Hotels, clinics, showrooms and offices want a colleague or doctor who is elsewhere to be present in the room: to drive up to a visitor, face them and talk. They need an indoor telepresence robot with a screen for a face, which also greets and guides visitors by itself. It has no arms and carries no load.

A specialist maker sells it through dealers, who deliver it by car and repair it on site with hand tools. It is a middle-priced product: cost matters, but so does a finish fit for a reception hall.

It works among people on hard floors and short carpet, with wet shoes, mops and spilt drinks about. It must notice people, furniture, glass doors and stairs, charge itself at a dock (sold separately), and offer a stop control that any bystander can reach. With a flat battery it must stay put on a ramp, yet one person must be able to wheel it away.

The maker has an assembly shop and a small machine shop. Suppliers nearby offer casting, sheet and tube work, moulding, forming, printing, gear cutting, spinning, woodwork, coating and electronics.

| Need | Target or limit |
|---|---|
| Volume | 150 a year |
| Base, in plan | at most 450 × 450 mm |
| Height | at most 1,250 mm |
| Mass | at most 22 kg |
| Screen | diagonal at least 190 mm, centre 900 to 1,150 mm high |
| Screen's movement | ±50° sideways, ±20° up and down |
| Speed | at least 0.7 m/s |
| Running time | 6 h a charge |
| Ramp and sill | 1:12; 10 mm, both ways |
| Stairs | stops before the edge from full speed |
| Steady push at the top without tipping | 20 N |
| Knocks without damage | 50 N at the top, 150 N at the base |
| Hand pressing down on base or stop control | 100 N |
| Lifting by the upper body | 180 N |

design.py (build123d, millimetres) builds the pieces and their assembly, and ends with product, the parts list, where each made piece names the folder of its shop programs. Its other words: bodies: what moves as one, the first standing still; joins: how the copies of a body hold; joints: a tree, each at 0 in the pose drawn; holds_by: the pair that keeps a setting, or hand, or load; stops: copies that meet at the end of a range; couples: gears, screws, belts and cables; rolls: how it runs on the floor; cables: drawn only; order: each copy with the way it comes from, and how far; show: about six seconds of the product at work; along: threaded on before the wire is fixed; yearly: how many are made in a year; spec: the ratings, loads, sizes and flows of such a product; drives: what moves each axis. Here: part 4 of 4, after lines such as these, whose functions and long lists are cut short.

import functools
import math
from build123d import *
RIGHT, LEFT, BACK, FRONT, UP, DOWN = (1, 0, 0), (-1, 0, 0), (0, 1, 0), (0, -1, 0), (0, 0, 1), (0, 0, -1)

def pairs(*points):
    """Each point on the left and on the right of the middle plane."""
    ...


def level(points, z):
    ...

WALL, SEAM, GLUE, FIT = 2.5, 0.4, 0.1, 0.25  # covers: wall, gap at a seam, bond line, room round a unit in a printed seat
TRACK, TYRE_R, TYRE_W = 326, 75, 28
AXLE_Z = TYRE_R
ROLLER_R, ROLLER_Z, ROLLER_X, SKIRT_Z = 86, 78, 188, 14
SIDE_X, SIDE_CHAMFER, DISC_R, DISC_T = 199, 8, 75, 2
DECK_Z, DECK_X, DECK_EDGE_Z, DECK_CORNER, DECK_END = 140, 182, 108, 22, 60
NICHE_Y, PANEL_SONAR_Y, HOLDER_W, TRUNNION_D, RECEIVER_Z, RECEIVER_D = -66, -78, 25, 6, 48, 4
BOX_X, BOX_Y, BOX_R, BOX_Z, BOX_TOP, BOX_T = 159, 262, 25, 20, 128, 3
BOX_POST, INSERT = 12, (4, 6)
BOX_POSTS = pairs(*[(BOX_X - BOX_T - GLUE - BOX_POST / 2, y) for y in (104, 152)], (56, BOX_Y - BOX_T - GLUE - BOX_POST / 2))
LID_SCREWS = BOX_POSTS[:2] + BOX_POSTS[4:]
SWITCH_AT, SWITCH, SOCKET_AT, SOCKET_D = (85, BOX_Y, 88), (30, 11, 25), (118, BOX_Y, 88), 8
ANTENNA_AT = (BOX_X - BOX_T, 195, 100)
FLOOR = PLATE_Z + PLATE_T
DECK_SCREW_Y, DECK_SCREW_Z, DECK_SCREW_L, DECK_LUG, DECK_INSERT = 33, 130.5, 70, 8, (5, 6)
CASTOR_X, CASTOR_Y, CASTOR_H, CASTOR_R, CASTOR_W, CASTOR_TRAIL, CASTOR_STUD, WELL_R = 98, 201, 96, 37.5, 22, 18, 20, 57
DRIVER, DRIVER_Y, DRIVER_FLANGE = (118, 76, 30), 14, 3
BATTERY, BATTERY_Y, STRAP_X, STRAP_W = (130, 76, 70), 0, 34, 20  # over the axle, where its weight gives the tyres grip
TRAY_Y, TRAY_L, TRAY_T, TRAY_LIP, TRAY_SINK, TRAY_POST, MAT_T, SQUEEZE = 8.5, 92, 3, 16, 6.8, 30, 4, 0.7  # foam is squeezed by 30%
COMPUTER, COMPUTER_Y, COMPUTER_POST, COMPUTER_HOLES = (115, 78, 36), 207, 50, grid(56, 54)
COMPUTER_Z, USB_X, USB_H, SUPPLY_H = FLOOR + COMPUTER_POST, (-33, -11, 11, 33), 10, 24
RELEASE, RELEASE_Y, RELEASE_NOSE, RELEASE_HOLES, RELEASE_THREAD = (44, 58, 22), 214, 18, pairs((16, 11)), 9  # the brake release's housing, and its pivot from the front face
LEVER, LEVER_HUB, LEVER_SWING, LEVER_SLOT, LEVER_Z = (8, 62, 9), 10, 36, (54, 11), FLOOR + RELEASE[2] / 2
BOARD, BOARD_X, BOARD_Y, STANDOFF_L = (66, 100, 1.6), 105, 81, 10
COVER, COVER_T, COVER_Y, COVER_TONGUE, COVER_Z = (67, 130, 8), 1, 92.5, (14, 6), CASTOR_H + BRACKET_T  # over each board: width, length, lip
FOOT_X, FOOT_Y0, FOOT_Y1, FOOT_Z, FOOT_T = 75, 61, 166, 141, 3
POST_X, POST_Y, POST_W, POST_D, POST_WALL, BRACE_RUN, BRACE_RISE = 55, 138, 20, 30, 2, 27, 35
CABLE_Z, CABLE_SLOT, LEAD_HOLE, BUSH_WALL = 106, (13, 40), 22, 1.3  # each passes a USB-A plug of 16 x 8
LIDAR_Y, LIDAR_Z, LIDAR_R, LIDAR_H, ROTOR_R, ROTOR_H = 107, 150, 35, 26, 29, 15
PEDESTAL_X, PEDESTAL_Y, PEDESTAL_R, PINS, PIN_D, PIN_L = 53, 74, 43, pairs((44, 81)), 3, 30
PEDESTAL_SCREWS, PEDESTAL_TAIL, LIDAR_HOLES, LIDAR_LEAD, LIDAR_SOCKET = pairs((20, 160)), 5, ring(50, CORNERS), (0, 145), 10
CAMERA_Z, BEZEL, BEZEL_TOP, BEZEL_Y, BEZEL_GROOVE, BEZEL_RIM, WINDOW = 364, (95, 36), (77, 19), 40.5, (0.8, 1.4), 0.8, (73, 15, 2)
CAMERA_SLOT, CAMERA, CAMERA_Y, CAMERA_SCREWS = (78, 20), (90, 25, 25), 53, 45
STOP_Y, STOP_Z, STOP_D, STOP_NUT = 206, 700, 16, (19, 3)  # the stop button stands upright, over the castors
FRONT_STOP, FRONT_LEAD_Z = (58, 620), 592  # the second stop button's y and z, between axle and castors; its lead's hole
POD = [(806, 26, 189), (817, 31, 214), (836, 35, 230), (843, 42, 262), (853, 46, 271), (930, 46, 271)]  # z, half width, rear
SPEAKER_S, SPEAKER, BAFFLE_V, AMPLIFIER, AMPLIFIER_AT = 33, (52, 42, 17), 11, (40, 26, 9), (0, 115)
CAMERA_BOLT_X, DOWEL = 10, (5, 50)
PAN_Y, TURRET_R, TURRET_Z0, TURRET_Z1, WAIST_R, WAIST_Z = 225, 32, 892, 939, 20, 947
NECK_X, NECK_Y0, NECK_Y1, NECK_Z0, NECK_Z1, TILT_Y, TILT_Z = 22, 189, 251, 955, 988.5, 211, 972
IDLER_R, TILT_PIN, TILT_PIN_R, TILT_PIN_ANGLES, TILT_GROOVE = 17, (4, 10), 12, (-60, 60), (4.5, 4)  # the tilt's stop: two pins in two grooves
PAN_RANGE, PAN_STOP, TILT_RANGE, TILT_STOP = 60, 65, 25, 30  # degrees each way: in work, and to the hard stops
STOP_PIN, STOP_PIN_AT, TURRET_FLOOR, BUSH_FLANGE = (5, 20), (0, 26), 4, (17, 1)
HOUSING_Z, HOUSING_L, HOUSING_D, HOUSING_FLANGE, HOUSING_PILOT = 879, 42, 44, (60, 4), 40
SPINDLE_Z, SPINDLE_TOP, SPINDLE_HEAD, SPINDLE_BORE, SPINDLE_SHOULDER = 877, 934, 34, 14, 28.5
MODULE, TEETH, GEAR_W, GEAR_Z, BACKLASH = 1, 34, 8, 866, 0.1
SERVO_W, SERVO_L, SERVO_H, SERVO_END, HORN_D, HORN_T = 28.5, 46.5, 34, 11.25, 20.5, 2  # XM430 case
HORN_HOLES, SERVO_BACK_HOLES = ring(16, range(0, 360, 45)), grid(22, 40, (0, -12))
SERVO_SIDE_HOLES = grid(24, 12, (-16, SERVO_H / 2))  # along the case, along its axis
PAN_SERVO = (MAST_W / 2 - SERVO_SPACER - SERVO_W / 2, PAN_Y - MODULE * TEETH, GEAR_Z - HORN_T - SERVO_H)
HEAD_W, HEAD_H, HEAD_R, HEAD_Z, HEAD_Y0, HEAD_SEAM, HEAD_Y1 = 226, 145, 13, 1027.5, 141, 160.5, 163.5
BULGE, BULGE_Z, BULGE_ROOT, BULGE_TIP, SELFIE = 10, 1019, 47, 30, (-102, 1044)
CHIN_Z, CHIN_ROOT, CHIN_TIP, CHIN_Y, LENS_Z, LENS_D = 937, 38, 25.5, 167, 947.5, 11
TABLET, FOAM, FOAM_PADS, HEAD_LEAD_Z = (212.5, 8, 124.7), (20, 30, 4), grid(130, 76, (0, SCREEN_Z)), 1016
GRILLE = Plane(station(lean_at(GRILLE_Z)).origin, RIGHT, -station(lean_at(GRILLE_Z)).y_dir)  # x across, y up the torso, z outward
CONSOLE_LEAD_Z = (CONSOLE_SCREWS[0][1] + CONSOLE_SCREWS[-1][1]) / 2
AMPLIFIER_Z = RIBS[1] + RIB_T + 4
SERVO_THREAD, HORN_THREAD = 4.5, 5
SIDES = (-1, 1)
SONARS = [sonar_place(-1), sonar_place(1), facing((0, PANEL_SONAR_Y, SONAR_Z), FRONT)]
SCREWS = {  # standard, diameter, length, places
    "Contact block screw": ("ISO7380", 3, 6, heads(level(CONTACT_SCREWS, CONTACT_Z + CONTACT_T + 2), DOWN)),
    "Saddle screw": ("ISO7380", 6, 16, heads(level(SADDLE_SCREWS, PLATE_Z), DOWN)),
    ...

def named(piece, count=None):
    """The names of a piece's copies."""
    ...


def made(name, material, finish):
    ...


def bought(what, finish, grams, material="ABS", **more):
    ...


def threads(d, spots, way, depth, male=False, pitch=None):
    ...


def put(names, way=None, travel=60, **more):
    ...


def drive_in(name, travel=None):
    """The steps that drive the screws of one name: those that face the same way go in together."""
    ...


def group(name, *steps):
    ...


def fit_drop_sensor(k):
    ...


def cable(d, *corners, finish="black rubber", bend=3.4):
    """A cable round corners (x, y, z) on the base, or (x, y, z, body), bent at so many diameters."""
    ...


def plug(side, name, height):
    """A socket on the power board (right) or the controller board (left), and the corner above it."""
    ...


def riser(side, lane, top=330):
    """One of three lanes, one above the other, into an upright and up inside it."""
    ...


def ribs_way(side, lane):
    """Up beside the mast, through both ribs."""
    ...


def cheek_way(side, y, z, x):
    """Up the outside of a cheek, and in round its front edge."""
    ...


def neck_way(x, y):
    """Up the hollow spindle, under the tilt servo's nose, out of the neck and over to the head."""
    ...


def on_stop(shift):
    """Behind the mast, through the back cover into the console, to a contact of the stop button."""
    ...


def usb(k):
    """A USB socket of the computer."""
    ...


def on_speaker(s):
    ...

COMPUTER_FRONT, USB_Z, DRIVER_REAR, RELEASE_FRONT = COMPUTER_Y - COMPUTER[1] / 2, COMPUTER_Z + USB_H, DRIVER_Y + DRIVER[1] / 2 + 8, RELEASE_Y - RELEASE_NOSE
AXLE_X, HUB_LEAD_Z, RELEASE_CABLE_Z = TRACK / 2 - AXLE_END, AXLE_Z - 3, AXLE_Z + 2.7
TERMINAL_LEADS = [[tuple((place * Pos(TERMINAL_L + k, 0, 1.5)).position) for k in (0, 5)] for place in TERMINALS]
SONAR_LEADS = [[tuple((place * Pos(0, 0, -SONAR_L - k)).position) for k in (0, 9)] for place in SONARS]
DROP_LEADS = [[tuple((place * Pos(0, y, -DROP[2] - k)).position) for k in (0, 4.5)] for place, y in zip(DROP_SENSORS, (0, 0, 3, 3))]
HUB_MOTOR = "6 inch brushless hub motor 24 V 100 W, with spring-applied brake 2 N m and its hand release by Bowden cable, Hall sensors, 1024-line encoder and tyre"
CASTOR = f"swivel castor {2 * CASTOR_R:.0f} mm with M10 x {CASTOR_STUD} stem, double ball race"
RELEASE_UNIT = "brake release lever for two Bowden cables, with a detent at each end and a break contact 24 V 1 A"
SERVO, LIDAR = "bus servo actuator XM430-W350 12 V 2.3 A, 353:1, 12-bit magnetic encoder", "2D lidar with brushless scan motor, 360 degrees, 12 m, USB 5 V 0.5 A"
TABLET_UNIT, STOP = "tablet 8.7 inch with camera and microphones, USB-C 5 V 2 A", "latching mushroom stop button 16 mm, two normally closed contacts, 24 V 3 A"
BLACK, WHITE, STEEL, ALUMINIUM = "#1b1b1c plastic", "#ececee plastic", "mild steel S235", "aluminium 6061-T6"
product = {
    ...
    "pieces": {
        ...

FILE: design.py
        **made("Box wall", "ABS V0", BLACK), **made("Box post", "ABS", BLACK), **made("Lid", "ABS V0", WHITE),
        **made("Sole plate", STEEL, "#1b1b1c paint"), **made("Upright", STEEL, "#1b1b1c paint"), **made("Foot plate", STEEL, "#1b1b1c paint"),
        **made("Lid rail", STEEL, "#1b1b1c paint"), **made("Brace", STEEL, "#1b1b1c paint"), **made("Bridge", STEEL, "#1b1b1c paint"), **made("Pedestal", "PA12", BLACK),
        **made("Mast", STEEL, "#1b1b1c paint"), **made("Gutter", STEEL, "#1b1b1c paint"), **made("Camera bracket", "aluminium 5052-H32", "aluminium"),
        **made("Torso front", "ABS", WHITE), **made("Torso back", "ABS", WHITE), **made("Pod", "PA12", WHITE), **made("Stop console", "PA12", WHITE), **made("Front console", "PA12", WHITE),
        **made("Camera bezel", "PA12", WHITE), **made("Camera window", "acrylic", "#141416 plastic"),
        **made("Torso floor", "PA12", WHITE), **made("Lower rib", "PA12", WHITE), **made("Upper rib", "PA12", WHITE), **made("Speaker baffle", "PA12", BLACK),
        **made("Neck cheek", ALUMINIUM, "aluminium"), **made("Servo spacer", ALUMINIUM, "aluminium"), **made("Neck plate", ALUMINIUM, "aluminium"),
        **made("Bearing housing", ALUMINIUM, "aluminium"), **made("Pan spindle", ALUMINIUM, "aluminium"),
        **made("Spindle gear", ALUMINIUM, "aluminium"), **made("Servo gear", "brass C360", "brass"),
        **made("Collar", "PA12", BLACK), **made("Turret", "PA12", BLACK), **made("Neck lid", "PA12", BLACK), **made("Tilt pivot", "stainless steel 303", "stainless steel"),
        **made("Drive arm", ALUMINIUM, "#1b1b1c paint"), **made("Idler arm", ALUMINIUM, "#1b1b1c paint"),
        **made("Head frame", "PA12", "#232324 plastic"), **made("Head back", "PA12", "#232324 plastic"), **made("Foam pad", "foam", "dark grey plastic"),
        "Hub stator": bought(HUB_MOTOR, "steel", 1100, "steel"), "Hub rotor": bought(HUB_MOTOR, "#2a2a2c paint", 650, "aluminium"), "Tyre": bought(HUB_MOTOR, "black rubber", 220, "rubber"),
        "Castor stem": bought(CASTOR, "zinc steel", 50, "steel", threads=threads(10, [(0, 0, CASTOR_H)], UP, CASTOR_STUD, True)),
        "Castor fork": bought(CASTOR, "zinc steel", 110, "steel"), "Castor wheel": bought(CASTOR, "dark grey plastic", 80, "TPU"),
        "Release housing": bought(RELEASE_UNIT, "black plastic", 65, "PA6-GF30", threads=threads(4, level(RELEASE_HOLES, 0), UP, RELEASE_THREAD)),
        "Release lever": bought(RELEASE_UNIT, "#c0281e paint", 18, "aluminium"),
        "Ring terminal": bought("crimp ring terminal M4 for 1.5 mm2, 19 A", "nickel", 1, "copper"),
        "Battery": bought("lithium-ion battery pack 7S4P 25.2 V 11.6 Ah 20 A, with protection board and thermistor", "#2456a6 plastic", 1500),
        "Battery strap": bought("hook-and-loop strap 20 x 400", "black plastic", 8, "fabric", flexible=True),
        "Motor driver": bought("dual hub motor driver 24 V, 2 x 15 A peak, RS-485, stop input, two brake outputs", "#303236 paint", 330, "aluminium"),
        "Computer": bought("fanless navigation computer 12 V 15 W, with Wi-Fi", "#55585e paint", 480, "aluminium", threads=threads(3, level(COMPUTER_HOLES, 0), UP, 7)),
        **{name: bought(f"hex spacer M3 x {length} male-female", "zinc steel", length / 5, "steel", threads=threads(3, [(0, 0, 0)], DOWN, 6, True) + threads(3, [(0, 0, length)], DOWN, 7))
           for name, length in (("Tray post", TRAY_POST), ("Computer post", COMPUTER_POST), ("Cover post", COVER_Z - FLOOR), ("Back post", POST_D))},
        "Drop sensor": bought("time-of-flight drop sensor 5 V 20 mA, 10 to 600 mm, 4 degree beam, 50 readings a second", "black plastic", 1),
        "Sonar": bought("sealed ultrasonic range sensor 5 V 15 mA", BLACK, 12),
        "Dock receiver": bought("infrared docking receiver 5 V 2 mA", BLACK, 1),
        "Main switch": bought("snap-in rocker switch 30 x 11, 24 V 16 A", "black plastic", 9, "PA6"),
        "Stop button": bought(STOP, "#c0281e plastic", 22, threads=threads(STOP_D, [(0, 0, 0)], DOWN, 12, True, 1)),
        "Button nut": bought("panel nut M16 x 1", "nickel", 3, "brass", threads=threads(STOP_D, [(0, 0, 0)], UP, STOP_NUT[1], False, 1)),
        "Antenna": bought("self-adhesive Wi-Fi antenna", "black plastic", 1),
        "Lidar base": bought(LIDAR, BLACK, 130, threads=threads(3, level(LIDAR_HOLES, 0), UP, 7)), "Lidar rotor": bought(LIDAR, BLACK, 60),
        "Depth camera": bought("stereo depth camera, USB 5 V 0.7 A", "#3a3c40 paint", 72, "aluminium", threads=threads(3, pairs((CAMERA_SCREWS / 2, CAMERA[1], 0)), FRONT, 5)),
        "Speaker": bought("loudspeaker 2 inch, 4 ohm 5 W, closed back", "black plastic", 55),
        "Amplifier": bought("USB audio amplifier module 12 V, 2 x 5 W, with 5 V 2 A charging pass-through", "#1d4f91 plastic", 12, "FR4"),
        "Servo case": bought(SERVO, "#202022 plastic", 76, "aluminium", threads=threads(2.5, level(SERVO_BACK_HOLES, 0), UP, SERVO_THREAD)
                             + threads(2.5, [(SERVO_W / 2, y, z) for y, z in SERVO_SIDE_HOLES], LEFT, SERVO_THREAD + 0.5)),
        "Servo horn": bought(SERVO, "aluminium", 6, "aluminium", threads=threads(2, level(HORN_HOLES, SERVO_H + HORN_T), DOWN, HORN_THREAD)),
        "Tablet": bought(TABLET_UNIT, "#101012 plastic", 306, "aluminium"), "Display": bought(TABLET_UNIT, "#c4e0ea plastic", 60, "glass"),
        "Tablet plug": bought("angled USB-C plug 5 V 3 A", "black plastic", 4),
        "Chin camera": bought("wide-angle camera module, USB 5 V 0.2 A", "#101012 plastic", 6),
        "Upright bush": bought("oval snap-in cable bush (grommet) {} x {} for a wall of {}".format(*CABLE_SLOT, POST_WALL), "black plastic", 2, "PA6"),
        "Foot bush": bought(f"snap-in cable bush (grommet) {LEAD_HOLE} mm for a wall of {FOOT_T}", "black plastic", 1, "PA6"),
        "Spindle bush": bought(f"cable bush of flanged PTFE tube {SPINDLE_BORE} x 0.5, {SPINDLE_TOP - GEAR_Z} long", "white plastic", 3, "PTFE"),
        "Pan bearing outer ring": {"bought": "BEARING 6805"}, "Pan bearing inner ring": {"bought": "BEARING 6805"},
        "Tilt bearing outer ring": {"bought": "BEARING 686"}, "Tilt bearing inner ring": {"bought": "BEARING 686"},
        "Standoff": {"bought": f"STANDOFF M3x{STANDOFF_L}"}, "Contact nut": {"bought": "ISO4032 M4"}, "Castor nut": {"bought": "ISO7040 M10"},
        "Contact washer": {"bought": "ISO7089 M4"}, "Contact spring washer": {"bought": "DIN137 M4"}, "Clinch nut": {"bought": "CLINCH M4"}, "Lid insert": {"bought": f"INSERT M3x{INSERT[1]}"},
        "Pivot washer": {"bought": "ISO7089 M3"}, "Stop pin": {"bought": "ISO2338 {}x{}".format(*STOP_PIN)}, "Cheek dowel": {"bought": "ISO2338 {}x{}".format(*DOWEL)},
        "Tilt stop pin": {"bought": "ISO2338 {}x{}".format(*TILT_PIN)}, "Roller washer": {"bought": "ISO7089 M4"}, "Lid washer": {"bought": "NYLON M3"}, "Deck insert": {"bought": f"INSERT M4x{DECK_INSERT[1]}"},
        "Charging socket": bought("DC socket 5.5 x 2.1 with break contact, 30 V 5 A", "nickel", 4, "brass", threads=threads(SOCKET_D, [(0, 0, 0)], DOWN, 8, True, 1)),
        "Socket nut": {"bought": f"ISO4035 M{SOCKET_D}x1"},
        **{name: {"bought": f"{kind} {'M' * kind.startswith('ISO')}{d}x{length}"} for name, (kind, d, length, _) in SCREWS.items()},
        "Guard screw": {"bought": f"ISO7380 M{PIN_D}x{PIN_L}", "finish": "stainless steel"},
    },
    "bodies": {
        "base": [],
        "left wheel": ["Hub rotor-1", "Tyre-1"], "right wheel": ["Hub rotor-2", "Tyre-2"],
        "left castor": ["Castor fork-1"], "right castor": ["Castor fork-2"], "left castor wheel": ["Castor wheel-1"], "right castor wheel": ["Castor wheel-2"],
        "scanner": ["Lidar rotor-1"], "release lever": ["Release lever-1"],
        "pan gear": ["Servo horn-1", "Servo gear-1", *named("Servo gear screw")],
        "neck": ["Pan spindle-1", "Spindle bush-1", "Spindle gear-1", *named("Pan bearing inner ring", 2), "Turret-1", "Neck lid-1", "Servo case-2", "Tilt pivot-1", "Tilt bearing inner ring-1", "Pivot washer-1",
                 *named("Spindle gear screw"), *named("Turret screw"), *named("Tilt servo screw"), *named("Neck lid screw"), *named("Pivot screw")],
        "head": ["Servo horn-2", "Drive arm-1", "Idler arm-1", "Tilt bearing outer ring-1", "Head back-1", "Head frame-1", "Tablet-1", "Display-1", "Tablet plug-1", "Chin camera-1",
                 *named("Tilt stop pin", 2), *named("Foam pad", 4), *named("Horn screw"), *named("Yoke screw"), *named("Head screw")],
    },
    "joins": [
        *[[c, "Chassis plate-1", "press"] for c in named("Standoff", 8) + named("Clinch nut", 4)],
        *[[f"Lid insert-{k + 1}", f"Box post-{BOX_POSTS.index(spot) + 1}", "press"] for k, spot in enumerate(LID_SCREWS)],  # knurled, and sunk in hot
        *[[f"Deck insert-{k}", f"Deck rail-{k}", "press"] for k in (1, 2)], *[[c, "Mast-1", "press"] for c in named("Cheek dowel", 2)],
        *[[c, "Bearing housing-1", "press"] for c in named("Pan bearing outer ring", 2)], ["Tilt bearing outer ring-1", "Idler arm-1", "press"], ["Stop pin-1", "Bearing housing-1", "press"],
        *[[c, "Idler arm-1", "press"] for c in named("Tilt stop pin", 2)],
        *[[c, "Battery-1", "tie"] for c in named("Battery strap", 2)],  # closed by hook and loop
        *[[c, "Roller shell-1", "snap"] for c in named("Side cap", 2)], ["Side cap-1", "Left arch-1", "snap"], ["Side cap-2", "Right arch-1", "snap"], ["Main switch-1", "Box wall-1", "snap"],
        *[[f"Upright bush-{k}", f"Upright-{k}", "snap"] for k in (1, 2)], ["Foot bush-1", "Foot plate-1", "snap"],
        *[[f"Upright-{k}", other, "weld"] for k in (1, 2) for other in ("Sole plate-1", "Foot plate-1", "Lid rail-1", "Bridge-1", f"Brace-{k}")],  # MIG fillets
        *[[c, "Foot plate-1", "weld"] for c in named("Brace", 2)], ["Mast-1", "Bridge-1", "weld"], ["Gutter-1", "Lid rail-1", "weld"],
        # Formed covers can carry no bosses: their posts and ribs are bonded on in a jig, with a gap-filling acrylic adhesive.
        *[[c, "Box wall-1", "glue"] for c in named("Box post", 6) + named("Drop sensor holder", 2)], *[[c, "Deck-1", "glue"] for c in named("Deck rail", 2)],
        *[[c, "Torso front-1", "glue"] for c in ("Torso floor-1", "Lower rib-1", "Upper rib-1", "Speaker baffle-1", "Camera bezel-1", "Front console-1")],
        ["Camera window-1", "Camera bezel-1", "glue"], *[[f"Side disc-{k}", f"Side cap-{k}", "glue"] for k in (1, 2)],
        *[[c, "Roller shell-1", "glue"] for c in [*named("Sonar", 2), "Left horn saddle-1", "Right horn saddle-1"]], ["Sonar-3", "Sensor panel-1", "glue"], ["Dock receiver-1", "Sensor panel-1", "glue"],
        *[[c, "Box wall-1", "glue"] for c in named("Antenna", 2)],
        *[[c, "Head back-1", "glue"] for c in named("Foam pad", 4)], ["Battery mat-1", "Battery-1", "glue"], ["Chin camera-1", "Head frame-1", "glue"],
    ],
    "joints": [
        *[{"name": f"{side} wheel", "type": "hinge", "on": "base", "moves": f"{side} wheel", "at": [s * TRACK / 2, 0, AXLE_Z], "axis": RIGHT} for s, side in zip(SIDES, ("left", "right"))],
        *[{"name": f"{side} swivel", "type": "hinge", "on": "base", "moves": f"{side} castor", "at": [s * CASTOR_X, CASTOR_Y, CASTOR_H - 9], "axis": UP} for s, side in zip(SIDES, ("left", "right"))],
        *[{"name": f"{side} castor wheel", "type": "hinge", "on": f"{side} castor", "moves": f"{side} castor wheel", "at": [s * CASTOR_X, CASTOR_Y + CASTOR_TRAIL, CASTOR_R], "axis": RIGHT}
          for s, side in zip(SIDES, ("left", "right"))],
        {"name": "scan", "type": "hinge", "on": "base", "moves": "scanner", "at": [0, LIDAR_Y, LIDAR_Z + LIDAR_H - 3], "axis": UP},
        {"name": "pan", "type": "hinge", "on": "base", "moves": "neck", "at": [0, PAN_Y, HOUSING_Z + HOUSING_L / 2], "axis": UP, "range": [-PAN_RANGE, PAN_RANGE]},
        {"name": "pan servo", "type": "hinge", "on": "base", "moves": "pan gear", "at": [*PAN_SERVO[:2], GEAR_Z - HORN_T], "axis": UP},
        {"name": "tilt", "type": "hinge", "on": "neck", "moves": "head", "at": [0, TILT_Y, TILT_Z], "axis": RIGHT, "range": [-TILT_RANGE, TILT_RANGE]},
        {"name": "brake release", "type": "hinge", "on": "base", "moves": "release lever", "at": [0, RELEASE_Y, LEVER_Z], "axis": UP, "range": [-LEVER_SWING, 0],
         "holds_by": ["Release housing-1", "Release lever-1"]},
    ],

    "stops": [{"joint": "brake release", "at": end, "between": ["Release lever-1", "Release housing-1"]} for end in (-LEVER_SWING, 0)],
    "couples": [{"follows": "pan servo", "drive": "pan", "ratio": -1, "between": ["Servo gear-1", "Spindle gear-1"]}],
    "drives": [
        # Limited to 0.72 m/s forward, for the stairs, and to 0.3 m/s in reverse. Braking and starting in reverse pitch the robot forward, and the driver limits both to 2 N m, as 2.5 would lift the castors.
        {"joint": "left wheel", "by": ["Hub stator-1", "Hub rotor-1"], "rated": 2, "peak": 6, "speed": 550, "brake": True},
        {"joint": "right wheel", "by": ["Hub stator-2", "Hub rotor-2"], "rated": 2, "peak": 6, "speed": 550, "brake": True},
        {"joint": "scan", "by": ["Lidar base-1", "Lidar rotor-1"], "rated": 0.005, "peak": 0.01, "speed": 3600},
        {"joint": "pan", "by": ["Servo case-1", "Servo horn-1"], "rated": 0.8, "peak": 1.5, "speed": 60},  # limited from 4.1, for the servos' rail and a hand in the head's way
        {"joint": "tilt", "by": ["Servo case-2", "Servo horn-2"], "rated": 0.8, "peak": 2, "speed": 45},  # limited from 4.1, for the servos' rail and a finger under the chin
    ],
    "rolls": {"along": FRONT, "wheels": [["left wheel", "Tyre-1"], ["right wheel", "Tyre-2"], ["left castor wheel", "Castor wheel-1"], ["right castor wheel", "Castor wheel-2"]]},
    # Rails. 25.2 V, 15 A fuse: battery, main switch, power board.
    #   The dock and the hand charger are sold with their own 29.4 V 3 A CC-CV supplies; contacts and socket each feed the battery through a diode and the fuse.
    #   25.2 V behind the relay: motor driver (4.2 A in each motor, 12.6 A at its peak, 15 A at most from the battery), its two brake outputs (0.25 A each to release, then 1.5 W), and the servos' converter.
    #   12 V 3 A for the servos, by way of the controller board. 12 V 3 A: computer and amplifier. 5 V 3 A: tablet, controller board and its sensors.
    #   The power board's plated screw holes tie the common ground to the chassis.
    #   The stop button's lead has a fuse of 1 A; the converters limit their own currents.
    # Each hub motor's lead carries phases, brake coil, Hall sensors and encoder to the driver.
    # Stop. The two buttons lie in series: the first contact of either opens the relay's coil, its second the driver's stop input. Wheels and neck go dead at once, and the head may nod to its stop.
    #   Without power the springs apply both brakes: 53 N at the tyres stops the robot in 0.3 s and holds it on a 1:12 ramp, which pulls with 15 N.
    #   The relay closes only on the controller's command, after the operator's reset and a precharge; the controller reads the buttons, the rail behind the relay and the dock.
    #   The hand charger's plug opens the socket's break contact, which lies in the coil's return: the robot can't drive off on its lead. The controller reads that too.
    #   The lever in the rear wall lifts both brakes by Bowden cables, so that a dead robot can be wheeled away; its contact then breaks the relay's command.
    # The controller board commands the driver and the chain of both servos over RS-485, reads sonars, drop sensors and dock receiver, and reports to the computer.
    # Lidar, depth camera and chin camera take supply and data from the computer's USB sockets.
    # The tablet's USB-C lead carries its charge and the call's sound, so microphones and speakers share one clock; it reaches the computer by radio.
    # Drop sensors. The front beams meet the floor 259 mm ahead of the axle and 25 mm outside each tyre's track.
    #   With 0.1 s of delay, a stop from 0.72 m/s takes 165 mm on the level and 202 mm down a 1:12 ramp.
    #   The rear beams meet it about 80 mm behind and 60 mm outside each reversing castor; with the same delay, a stop from 0.3 m/s takes 55 mm at most.
    # No two plugs of different voltage are alike. The three leads in the spindle go through it by their small ends, of which a servo's 12 x 4 plug is the largest.
    # Leads end in the contacts' ring terminals, or else in keyed plugs and blade terminals, and are tied down beside each plug and bush; these aren't drawn
    "cables": [
        cable(5, (57, BATTERY_Y + BATTERY[1] / 2, 94), (57, 58, 94), (98, 60, 94), *plug(1, "battery", 94)[::-1], finish="red rubber"),
        cable(5, (85, BOX_Y - SWITCH[2] + 4, 91.2), (85, BOX_Y - SWITCH[2] + 4, 112), (128, 222, 112), (131, 180, 92), (131, 149, 92), *plug(1, "switch", 92)[::-1], finish="red rubber"),
        cable(3, *plug(1, "stop", 84), (72, 88, 84), (55, 92, 98), *riser(1, 1), *ribs_way(1, 1), *on_stop(-3)),
        cable(2.5, (17, DRIVER_REAR, 41), (17, 74, 41), (17, 100, 98), *riser(1, 2), *ribs_way(1, 2), *on_stop(3)),
        cable(2.5, (0, STOP_Y - STOP_D / 2, CONSOLE_LEAD_Z), (0, 170.5, CONSOLE_LEAD_Z), (-34, 170.5, CONSOLE_LEAD_Z), (-49, 155, 645), (-49, 155, 615),
              (-34, 155, FRONT_LEAD_Z), (-34, 95, FRONT_LEAD_Z), (0, 95, FRONT_LEAD_Z), (0, FRONT_STOP[0] + STOP_D / 2, FRONT_LEAD_Z)),  # four cores, from one stop button to the other
        cable(2.2, *TERMINAL_LEADS[0], (24, -47, 36), (44, -36, 39), (64, -32, 39), (72, -19, 42), (93, -19, 46), (95, 15, 50), *plug(1, "charge", 58)[::-1]),
        cable(2.2, *TERMINAL_LEADS[1], (64, -32, 34), (72, -19, 37), (93, -19, 41), (92, 15, 45), *plug(1, "charge", 53)[::-1], finish="red rubber"),
        cable(3, (SOCKET_AT[0], BOX_Y - 13, SOCKET_AT[2]), (SOCKET_AT[0], 236, SOCKET_AT[2]), (137, 215, 82), (137, 140, 82), (124, 120, 66), (118, 70, 66), *plug(1, "charge", 66)[::-1], finish="red rubber"),
        cable(5, *plug(1, "driver", 54), (27, 102, 54), (27, 72, 41), (27, DRIVER_REAR, 41), finish="red rubber"),
        *[cable(5, (s * AXLE_X, 0, HUB_LEAD_Z), (s * 82, 0, HUB_LEAD_Z), (s * 82, -2, 37), (s * (DRIVER[0] / 2 - 3), -2, 37)) for s in SIDES],
        *[cable(4, (s * 12, RELEASE_FRONT, LEVER_Z), (s * 12, 160, LEVER_Z + 1), (s * 30, 120, 64), (s * 69.5, 72, RELEASE_CABLE_Z), (s * 69.5, 0, RELEASE_CABLE_Z), (s * AXLE_X, 0, RELEASE_CABLE_Z), bend=7.5)
          for s in SIDES],  # the brakes' Bowden cables
        cable(2, (0, RELEASE_FRONT, LEVER_Z), (0, 170, LEVER_Z), (-12, 110, 36), (-52, 82, 36), (-64, 66, 50), *plug(-1, "release", 50)[::-1], finish="grey rubber"),
        cable(3.5, *plug(1, "computer", 62), (50, 112, 74), (USB_X[-1], 135, COMPUTER_Z + SUPPLY_H), (USB_X[-1], COMPUTER_FRONT + 6, COMPUTER_Z + SUPPLY_H)),
        cable(3.5, *plug(1, "controller", 52), (52, 76, 66), (-30, 84, 84), *plug(-1, "power", 84)[::-1]),
        cable(3, *plug(1, "signals", 85), (60, 66, 85), *plug(-1, "signals", 85)[::-1], finish="grey rubber"),
        cable(3, *plug(-1, "computer", 56), (-46, 112, 76), (USB_X[0], 135, USB_Z), usb(0)),
        cable(3, *plug(-1, "driver", 56), (-25, 86, 56), (-25, 72, 41), (-25, DRIVER_REAR, 41)),
        cable(2.5, *SONAR_LEADS[0], (-91, -45, 60), (-98, -10, 58), (-98, 31, 58), *plug(-1, "sonar1", 58)[::-1], finish="grey rubber"),
        cable(2.5, *SONAR_LEADS[1], (60, -48, 60), (-62, -46, 55), (-72, -23, 55), (-89, -14, 55), *plug(-1, "sonar2", 55)[::-1], finish="grey rubber"),
        cable(2.5, *SONAR_LEADS[2], (-71, -44, 60), (-72, -22, 62), (-94, -12, 62), (-94, 28, 62), *plug(-1, "sonar3", 62)[::-1], finish="grey rubber"),
        cable(2, (0, NICHE_Y + WALL + 4, RECEIVER_Z), (0, -48, RECEIVER_Z), (-64, -42, 51), (-72, -23, 51), (-96, -14, 51), (-96, 38, 51), *plug(-1, "receiver", 51)[::-1], finish="grey rubber"),
        cable(2, *DROP_LEADS[0], (-98, -48, 84), (-99, -40, 46), (-99, 42, 46), *plug(-1, "drop1", 46)[::-1], finish="grey rubber"),
        cable(2, *DROP_LEADS[1], (98, -48, 84), (92, -44, 43), (60, -48, 43), (-66, -46, 43), (-72, -23, 45), (-88, -14, 46), (-88, 42, 46), *plug(-1, "drop2", 46)[::-1], finish="grey rubber"),
        cable(2, *DROP_LEADS[2], (-144, 246, 60), (-144, 246, 84), (-132, 145, 84), *plug(-1, "drop3", 84)[::-1], finish="grey rubber"),
        cable(2, *DROP_LEADS[3], (144, 246, 60), (144, 246, 121), (136, 163, 121), (-128, 163, 121), (-128, 163, 90), (-127, 132, 90), *plug(-1, "drop4", 90)[::-1], finish="grey rubber"),
        *[cable(1.2, (s * (ANTENNA_AT[0] - 2), *ANTENNA_AT[1:]), (s * 146, *ANTENNA_AT[1:]), (s * 130, 180, 105), (s * COMPUTER[0] / 2, 180, 105)) for s in SIDES],
        cable(3, (0, LIDAR_Y + LIDAR_R - 4, LIDAR_Z + LIDAR_SOCKET), (0, 152, LIDAR_Z + LIDAR_SOCKET), (0, 152, FOOT_Z), (0, 112, 112), (4, 112, 58), (USB_X[-1], 148, 58),
              (USB_X[-1], 152, USB_Z), usb(3)),  # its loop pays out as the lidar is drawn forward
        cable(3.5, usb(1), (USB_X[1], 140, USB_Z), (-16, 86, 112), (-POST_X, 86, 114), *riser(-1, 0, 310), (-66, 112, CAMERA_Z), (-66, 66, CAMERA_Z), (-CAMERA[0] / 2, 66, CAMERA_Z)),
        cable(3.5, *plug(1, "torso", 88), (56, 74, 96), (POST_X, 88, 114), *riser(1, 0), *ribs_way(1, 0), (42, 132, 668), (7, 124, 668), (7, 124, AMPLIFIER_Z + AMPLIFIER[2]), finish="red rubber"),
        *[cable(2, (x, 106, AMPLIFIER_Z + AMPLIFIER[2]), (x, 106, 660), (38, 118 - 2 * s, 672), *on_speaker(s)) for x, s in ((-5, -1), (5, 1))],
        cable(3, *plug(-1, "servos", 92), (-84, 92, 92), (-POST_X, 92, 97), *riser(-1, 2), *ribs_way(-1, 2), *cheek_way(-1, 152, 815, -9), (-9, 176, 815), (-9, 176, PAN_SERVO[2])),
        cable(3, (0, PAN_SERVO[1] + SERVO_END, 848), (0, PAN_Y - 3, 848), (0, PAN_Y - 3, 945.5, "neck"), (0, 212, 950, "neck"), (0, 207, TILT_Z - SERVO_W / 2, "neck")),
        cable(3, (-5, 124, AMPLIFIER_Z + AMPLIFIER[2]), (-5, 124, 674), (42, 134, 676), *cheek_way(1, 151, 822, 3.2), *neck_way(3.2, 1.5), (3.2, 196, HEAD_LEAD_Z + 8, "neck"),
              (3.2, 154.5, HEAD_LEAD_Z + 3, "head"), (-TABLET[0] / 2, 154.5, BULGE_Z, "head")),
        cable(3, usb(2), (USB_X[2], 140, USB_Z), (8, 92, 104), (-POST_X, 92, 106), *riser(-1, 1), *ribs_way(-1, 1), *cheek_way(-1, 148, 822, -3.2), *neck_way(-3.2, 1.5),
              (-3.2, 196, HEAD_LEAD_Z + 6, "neck"), (-3.2, 154, HEAD_LEAD_Z, "head"), (-3.2, 154, LENS_Z + 7, "head")),
    ],
    # What is changed in service goes in last: the torso's covers come off with the head on, the lidar by itself, the computer with the lid off, battery and driver with the deck off too.
    # The boards are plugged before their covers go on; with lid and deck off, a cover comes out backward, tilted over the castor's nut, and frees the fuse.
    "order": [
        put("Chassis plate-1"), put(named("Standoff", 8) + named("Clinch nut", 4), DOWN, 20),
        group("contacts", put("Contact block-1"), put(named("Charge contact", 2), DOWN, 30), put(named("Contact washer", 2), UP, 20), put(named("Contact nut", 2), UP, 20)),
        put("@contacts", DOWN, 30), *drive_in("Contact block screw"),
        put(named("Ring terminal", 2), UP, 20), put(named("Contact spring washer", 2), UP, 20), put(named("Contact nut", 4)[2:], UP, 20), put(named("Cover post", 2), UP),
        put(named("Axle saddle", 2), UP), *drive_in("Saddle screw"), put("Wheel wall-1", LEFT), put("Wheel wall-2", RIGHT), *drive_in("Wheel wall screw"),
        put(named("Castor bracket", 2), DOWN, 90), *drive_in("Castor bracket screw"),
        *[put([f"Castor stem-{k}", f"Castor fork-{k}", f"Castor wheel-{k}"], DOWN, 120) for k in (1, 2)], put(named("Castor nut", 2), UP, 25),
        put(["Release housing-1", "Release lever-1"], UP), *drive_in("Release screw"),
        put(["Power board-1", "Controller board-1"], UP, 90), *drive_in("Board screw"),
        group("panel", put("Sensor panel-1"), put("Sonar-3", FRONT), put("Dock receiver-1", BACK)),
        group("roller", put("Roller shell-1"), *[put(f"Sonar-{k + 1}", SONARS[k].z_axis.direction, 70) for k in (0, 1)], put("@panel", BACK, 50), *drive_in("Panel screw"),
              put(["Left horn saddle-1", "Right horn saddle-1"], BACK, 100), *fit_drop_sensor(1), *fit_drop_sensor(2)),
        *[put([f"Hub stator-{k}", f"Hub rotor-{k}", f"Tyre-{k}"], way, 100) for k, way in ((1, LEFT), (2, RIGHT))], put(named("Axle cap", 2), UP, 90),
        put("Bumper bar-1", UP, 90), *drive_in("Axle cap screw"), put("@roller", FRONT, 60), put(named("Roller washer", 4), UP, 90), *drive_in("Roller screw"),
        put(["Left arch-1", "Right arch-1"], BACK, 220), *drive_in("Arch screw"), *drive_in("Ear screw"),
        *[group(f"corner {k}", put(f"Drop sensor holder-{k}"), *fit_drop_sensor(k + 2)) for k in (1, 2)],
        group("box", put("Box wall-1"), put(named("Box post", 6), UP, 120), put(named("Lid insert", 4), UP, 10), put("@corner 1", DOWN, 30), put("@corner 2", DOWN, 30),
              put("Main switch-1", BACK), put("Charging socket-1", BACK), put("Socket nut-1", FRONT), put("Antenna-1", RIGHT), put("Antenna-2", LEFT)),
        put("@box", BACK, 210), *drive_in("Box screw"), put(named("Board cover", 2), UP), *drive_in("Cover screw"), put(named("Deck post", 2), UP, 150), *drive_in("Deck post screw"),
        *[step for k, way in ((1, LEFT), (2, RIGHT)) for step in (group(f"side {k}", put(f"Side cap-{k}"), put(f"Side disc-{k}", way, 20)), put(f"@side {k}", way, 30))],
        group("stand", put("Sole plate-1"), put(named("Upright", 2), UP), put("Foot plate-1", UP, 170), put(named("Brace", 2), (0, -1, 1), 40), put("Lid rail-1", BACK, 110), put("Gutter-1", FRONT), put("Bridge-1", FRONT),
              put("Mast-1", FRONT), put(named("Cheek dowel", 2), RIGHT), put(named("Upright bush", 2), FRONT, 15), put("Foot bush-1", UP, 15), *drive_in("Guard screw")),
        put("@stand", UP, 150), *drive_in("Sole screw"),
        group("pan servo", put(["Servo case-1", "Servo horn-1"]), put("Servo gear-1", UP), *drive_in("Servo gear screw"), put("Servo spacer-1", RIGHT), put("Neck cheek-2", RIGHT), *drive_in("Pan servo screw")),
        put("@pan servo", RIGHT), put("Neck cheek-1", LEFT), *drive_in("Cheek screw"),
        group("pan bearing", put("Bearing housing-1"), put("Stop pin-1", DOWN, 25), put(["Pan bearing outer ring-1", "Pan bearing inner ring-1"], DOWN), put(["Pan bearing outer ring-2", "Pan bearing inner ring-2"], UP),
              put("Pan spindle-1", UP, 70), put("Spindle gear-1", DOWN), *drive_in("Spindle gear screw"), put("Spindle bush-1", UP, 80)),
        put("Neck plate-1", UP), put("@pan bearing", UP, 80), *drive_in("Housing screw"), put("Collar-1", UP), *drive_in("Collar screw"),
        put("Turret-1", UP), *drive_in("Turret screw"), put("Tilt pivot-1", path=[[14, 0, 0], [0, 0, 40]]),
        put(["Servo case-2", "Servo horn-2"], UP), *drive_in("Tilt servo screw"), put("Neck lid-1", UP), *drive_in("Neck lid screw"), put("Drive arm-1", RIGHT), *drive_in("Horn screw"),
        group("idler", put("Idler arm-1"), put(["Tilt bearing outer ring-1", "Tilt bearing inner ring-1"], LEFT), put(named("Tilt stop pin", 2), RIGHT, 15)),
        put("@idler", LEFT), put("Pivot washer-1", LEFT), *drive_in("Pivot screw"),
        put("Head back-1", FRONT), *drive_in("Yoke screw"), put(named("Foam pad", 4), FRONT),
        group("tablet", put(["Tablet-1", "Display-1"]), put("Tablet plug-1", LEFT)),
        group("face", put("Head frame-1"), put("@tablet", BACK), put("Chin camera-1", BACK)), put("@face", FRONT), *drive_in("Head screw"),
        put("Pod-1", BACK, 140), *drive_in("Pod screw"),
        group("camera", put("Camera bracket-1"), put("Depth camera-1", FRONT), *drive_in("Camera screw")), put("@camera", FRONT), *drive_in("Camera bracket screw"),
        group("baffle", put("Speaker baffle-1"), put(named("Speaker", 2), -GRILLE.z_dir), *drive_in("Speaker screw")),
        group("upper rib", put("Upper rib-1"), put("Amplifier-1", UP), *drive_in("Amplifier screw")),
        group("front stop", put("Front console-1"), put("Stop button-2", UP), put("Button nut-2", DOWN)),
        group("front", put("Torso front-1"), put("@front stop", FRONT), put("Camera bezel-1", FRONT), put("Camera window-1", FRONT), put(["Torso floor-1", "Lower rib-1"], BACK, 150), put("@upper rib", BACK, 150), put("@baffle", BACK, 150)),
        put("@front", FRONT, 250), *drive_in("Floor screw"), *drive_in("Rib screw"), put(named("Back post", 2), BACK, 15),
        group("console", put("Stop console-1"), put("Button nut-1", path=[[0, 0, -15], [0, -60, 0]]), put("Stop button-1", UP)),
        group("back", put("Torso back-1"), put("@console", BACK), *drive_in("Console screw")),
        put("@back", BACK, 120), *drive_in("Back screw"), *drive_in("Back post screw"),
        group("lidar", put("Pedestal-1"), put(["Lidar base-1", "Lidar rotor-1"], UP), *drive_in("Lidar screw")), put("@lidar", FRONT, 150), *drive_in("Pedestal screw"),
        put("Motor driver-1", path=[[0, 0, 15], [0, -12, 0], [0, 0, 80], [0, -150, 0]]), put(named("Tray post", 4), UP, 100),
        put("Battery tray-1", path=[[0, 0, 2], [0, -5, 0], [0, 0, 60], [0, -150, 0]]), *drive_in("Tray screw", 80),
        group("pack", put("Battery-1"), put("Battery mat-1", DOWN, 20)), put("@pack", path=[[0, 0, 60], [0, -150, 0]]), put(named("Battery strap", 2), in_place="tied"),
        *[group(f"rail {k}", put(f"Deck rail-{k}"), put(f"Deck insert-{k}", FRONT, 10)) for k in (1, 2)],
        group("deck", put("Deck-1"), put("@rail 1", DOWN, 40), put("@rail 2", DOWN, 40)), put("@deck", path=[[0, 0, 32], [0, -170, 0]]), put(named("Deck screw"), path=[[0, 140, 0], [0, 0, 60]]),
        group("computer", put("Computer-1"), put(named("Computer post", 4), DOWN, 15)), put("@computer", UP, 130), *drive_in("Computer screw"),
        put("Lid-1", BACK, 220), put(named("Lid washer", 4), UP, 10), *drive_in("Lid screw"),
    ],
    "show": [
        {"move": {"roll": 450, "scan": 1080}, "seconds": 2},
        {"move": {"pan": 55, "tilt": -20, "scan": 1620}, "seconds": 1.1},
        {"move": {"pan": -55, "tilt": -10, "scan": 2520}, "seconds": 1.8},
        {"move": {"pan": 0, "tilt": 20, "scan": 3060}, "seconds": 1},
        {"move": {"tilt": 0, "roll": 250, "scan": 3600}, "seconds": 1},
    ],
    "spec": {"size": [2 * SIDE_X, None, 1100], "grams": 18000, "volts": 25.2, "watts": 48, "run_hours": 6,
             "loads": [{"on": "Stop console-1", "newtons": 100, "way": DOWN, "at": [0, STOP_Y + 10, STOP_Z]},
                       {"on": "Front console-1", "newtons": 100, "way": DOWN, "at": [0, FRONT_STOP[0] - 10, FRONT_STOP[1]]},
                       {"on": "Head frame-1", "newtons": 50, "way": BACK, "at": [0, HEAD_Y0, 1095]}, {"on": "Roller shell-1", "newtons": 150, "way": BACK, "at": [70, -ROLLER_R, ROLLER_Z]},
                       {"on": "Side cap-2", "newtons": 150, "way": BACK, "at": [ROLLER_X + 2, -ROLLER_R, ROLLER_Z]}, {"on": "Right arch-1", "newtons": 150, "way": FRONT, "at": [177, ROLLER_R, ROLLER_Z]},
                       {"on": "Lid-1", "newtons": 100, "way": DOWN, "at": [0, 205, DECK_Z]}, {"on": "Deck-1", "newtons": 100, "way": DOWN, "at": [0, 0, DECK_Z]},
                       {"on": "Pod-1", "newtons": 180, "way": UP, "at": [0, POD[2][2], POD[2][0]]}]},
}
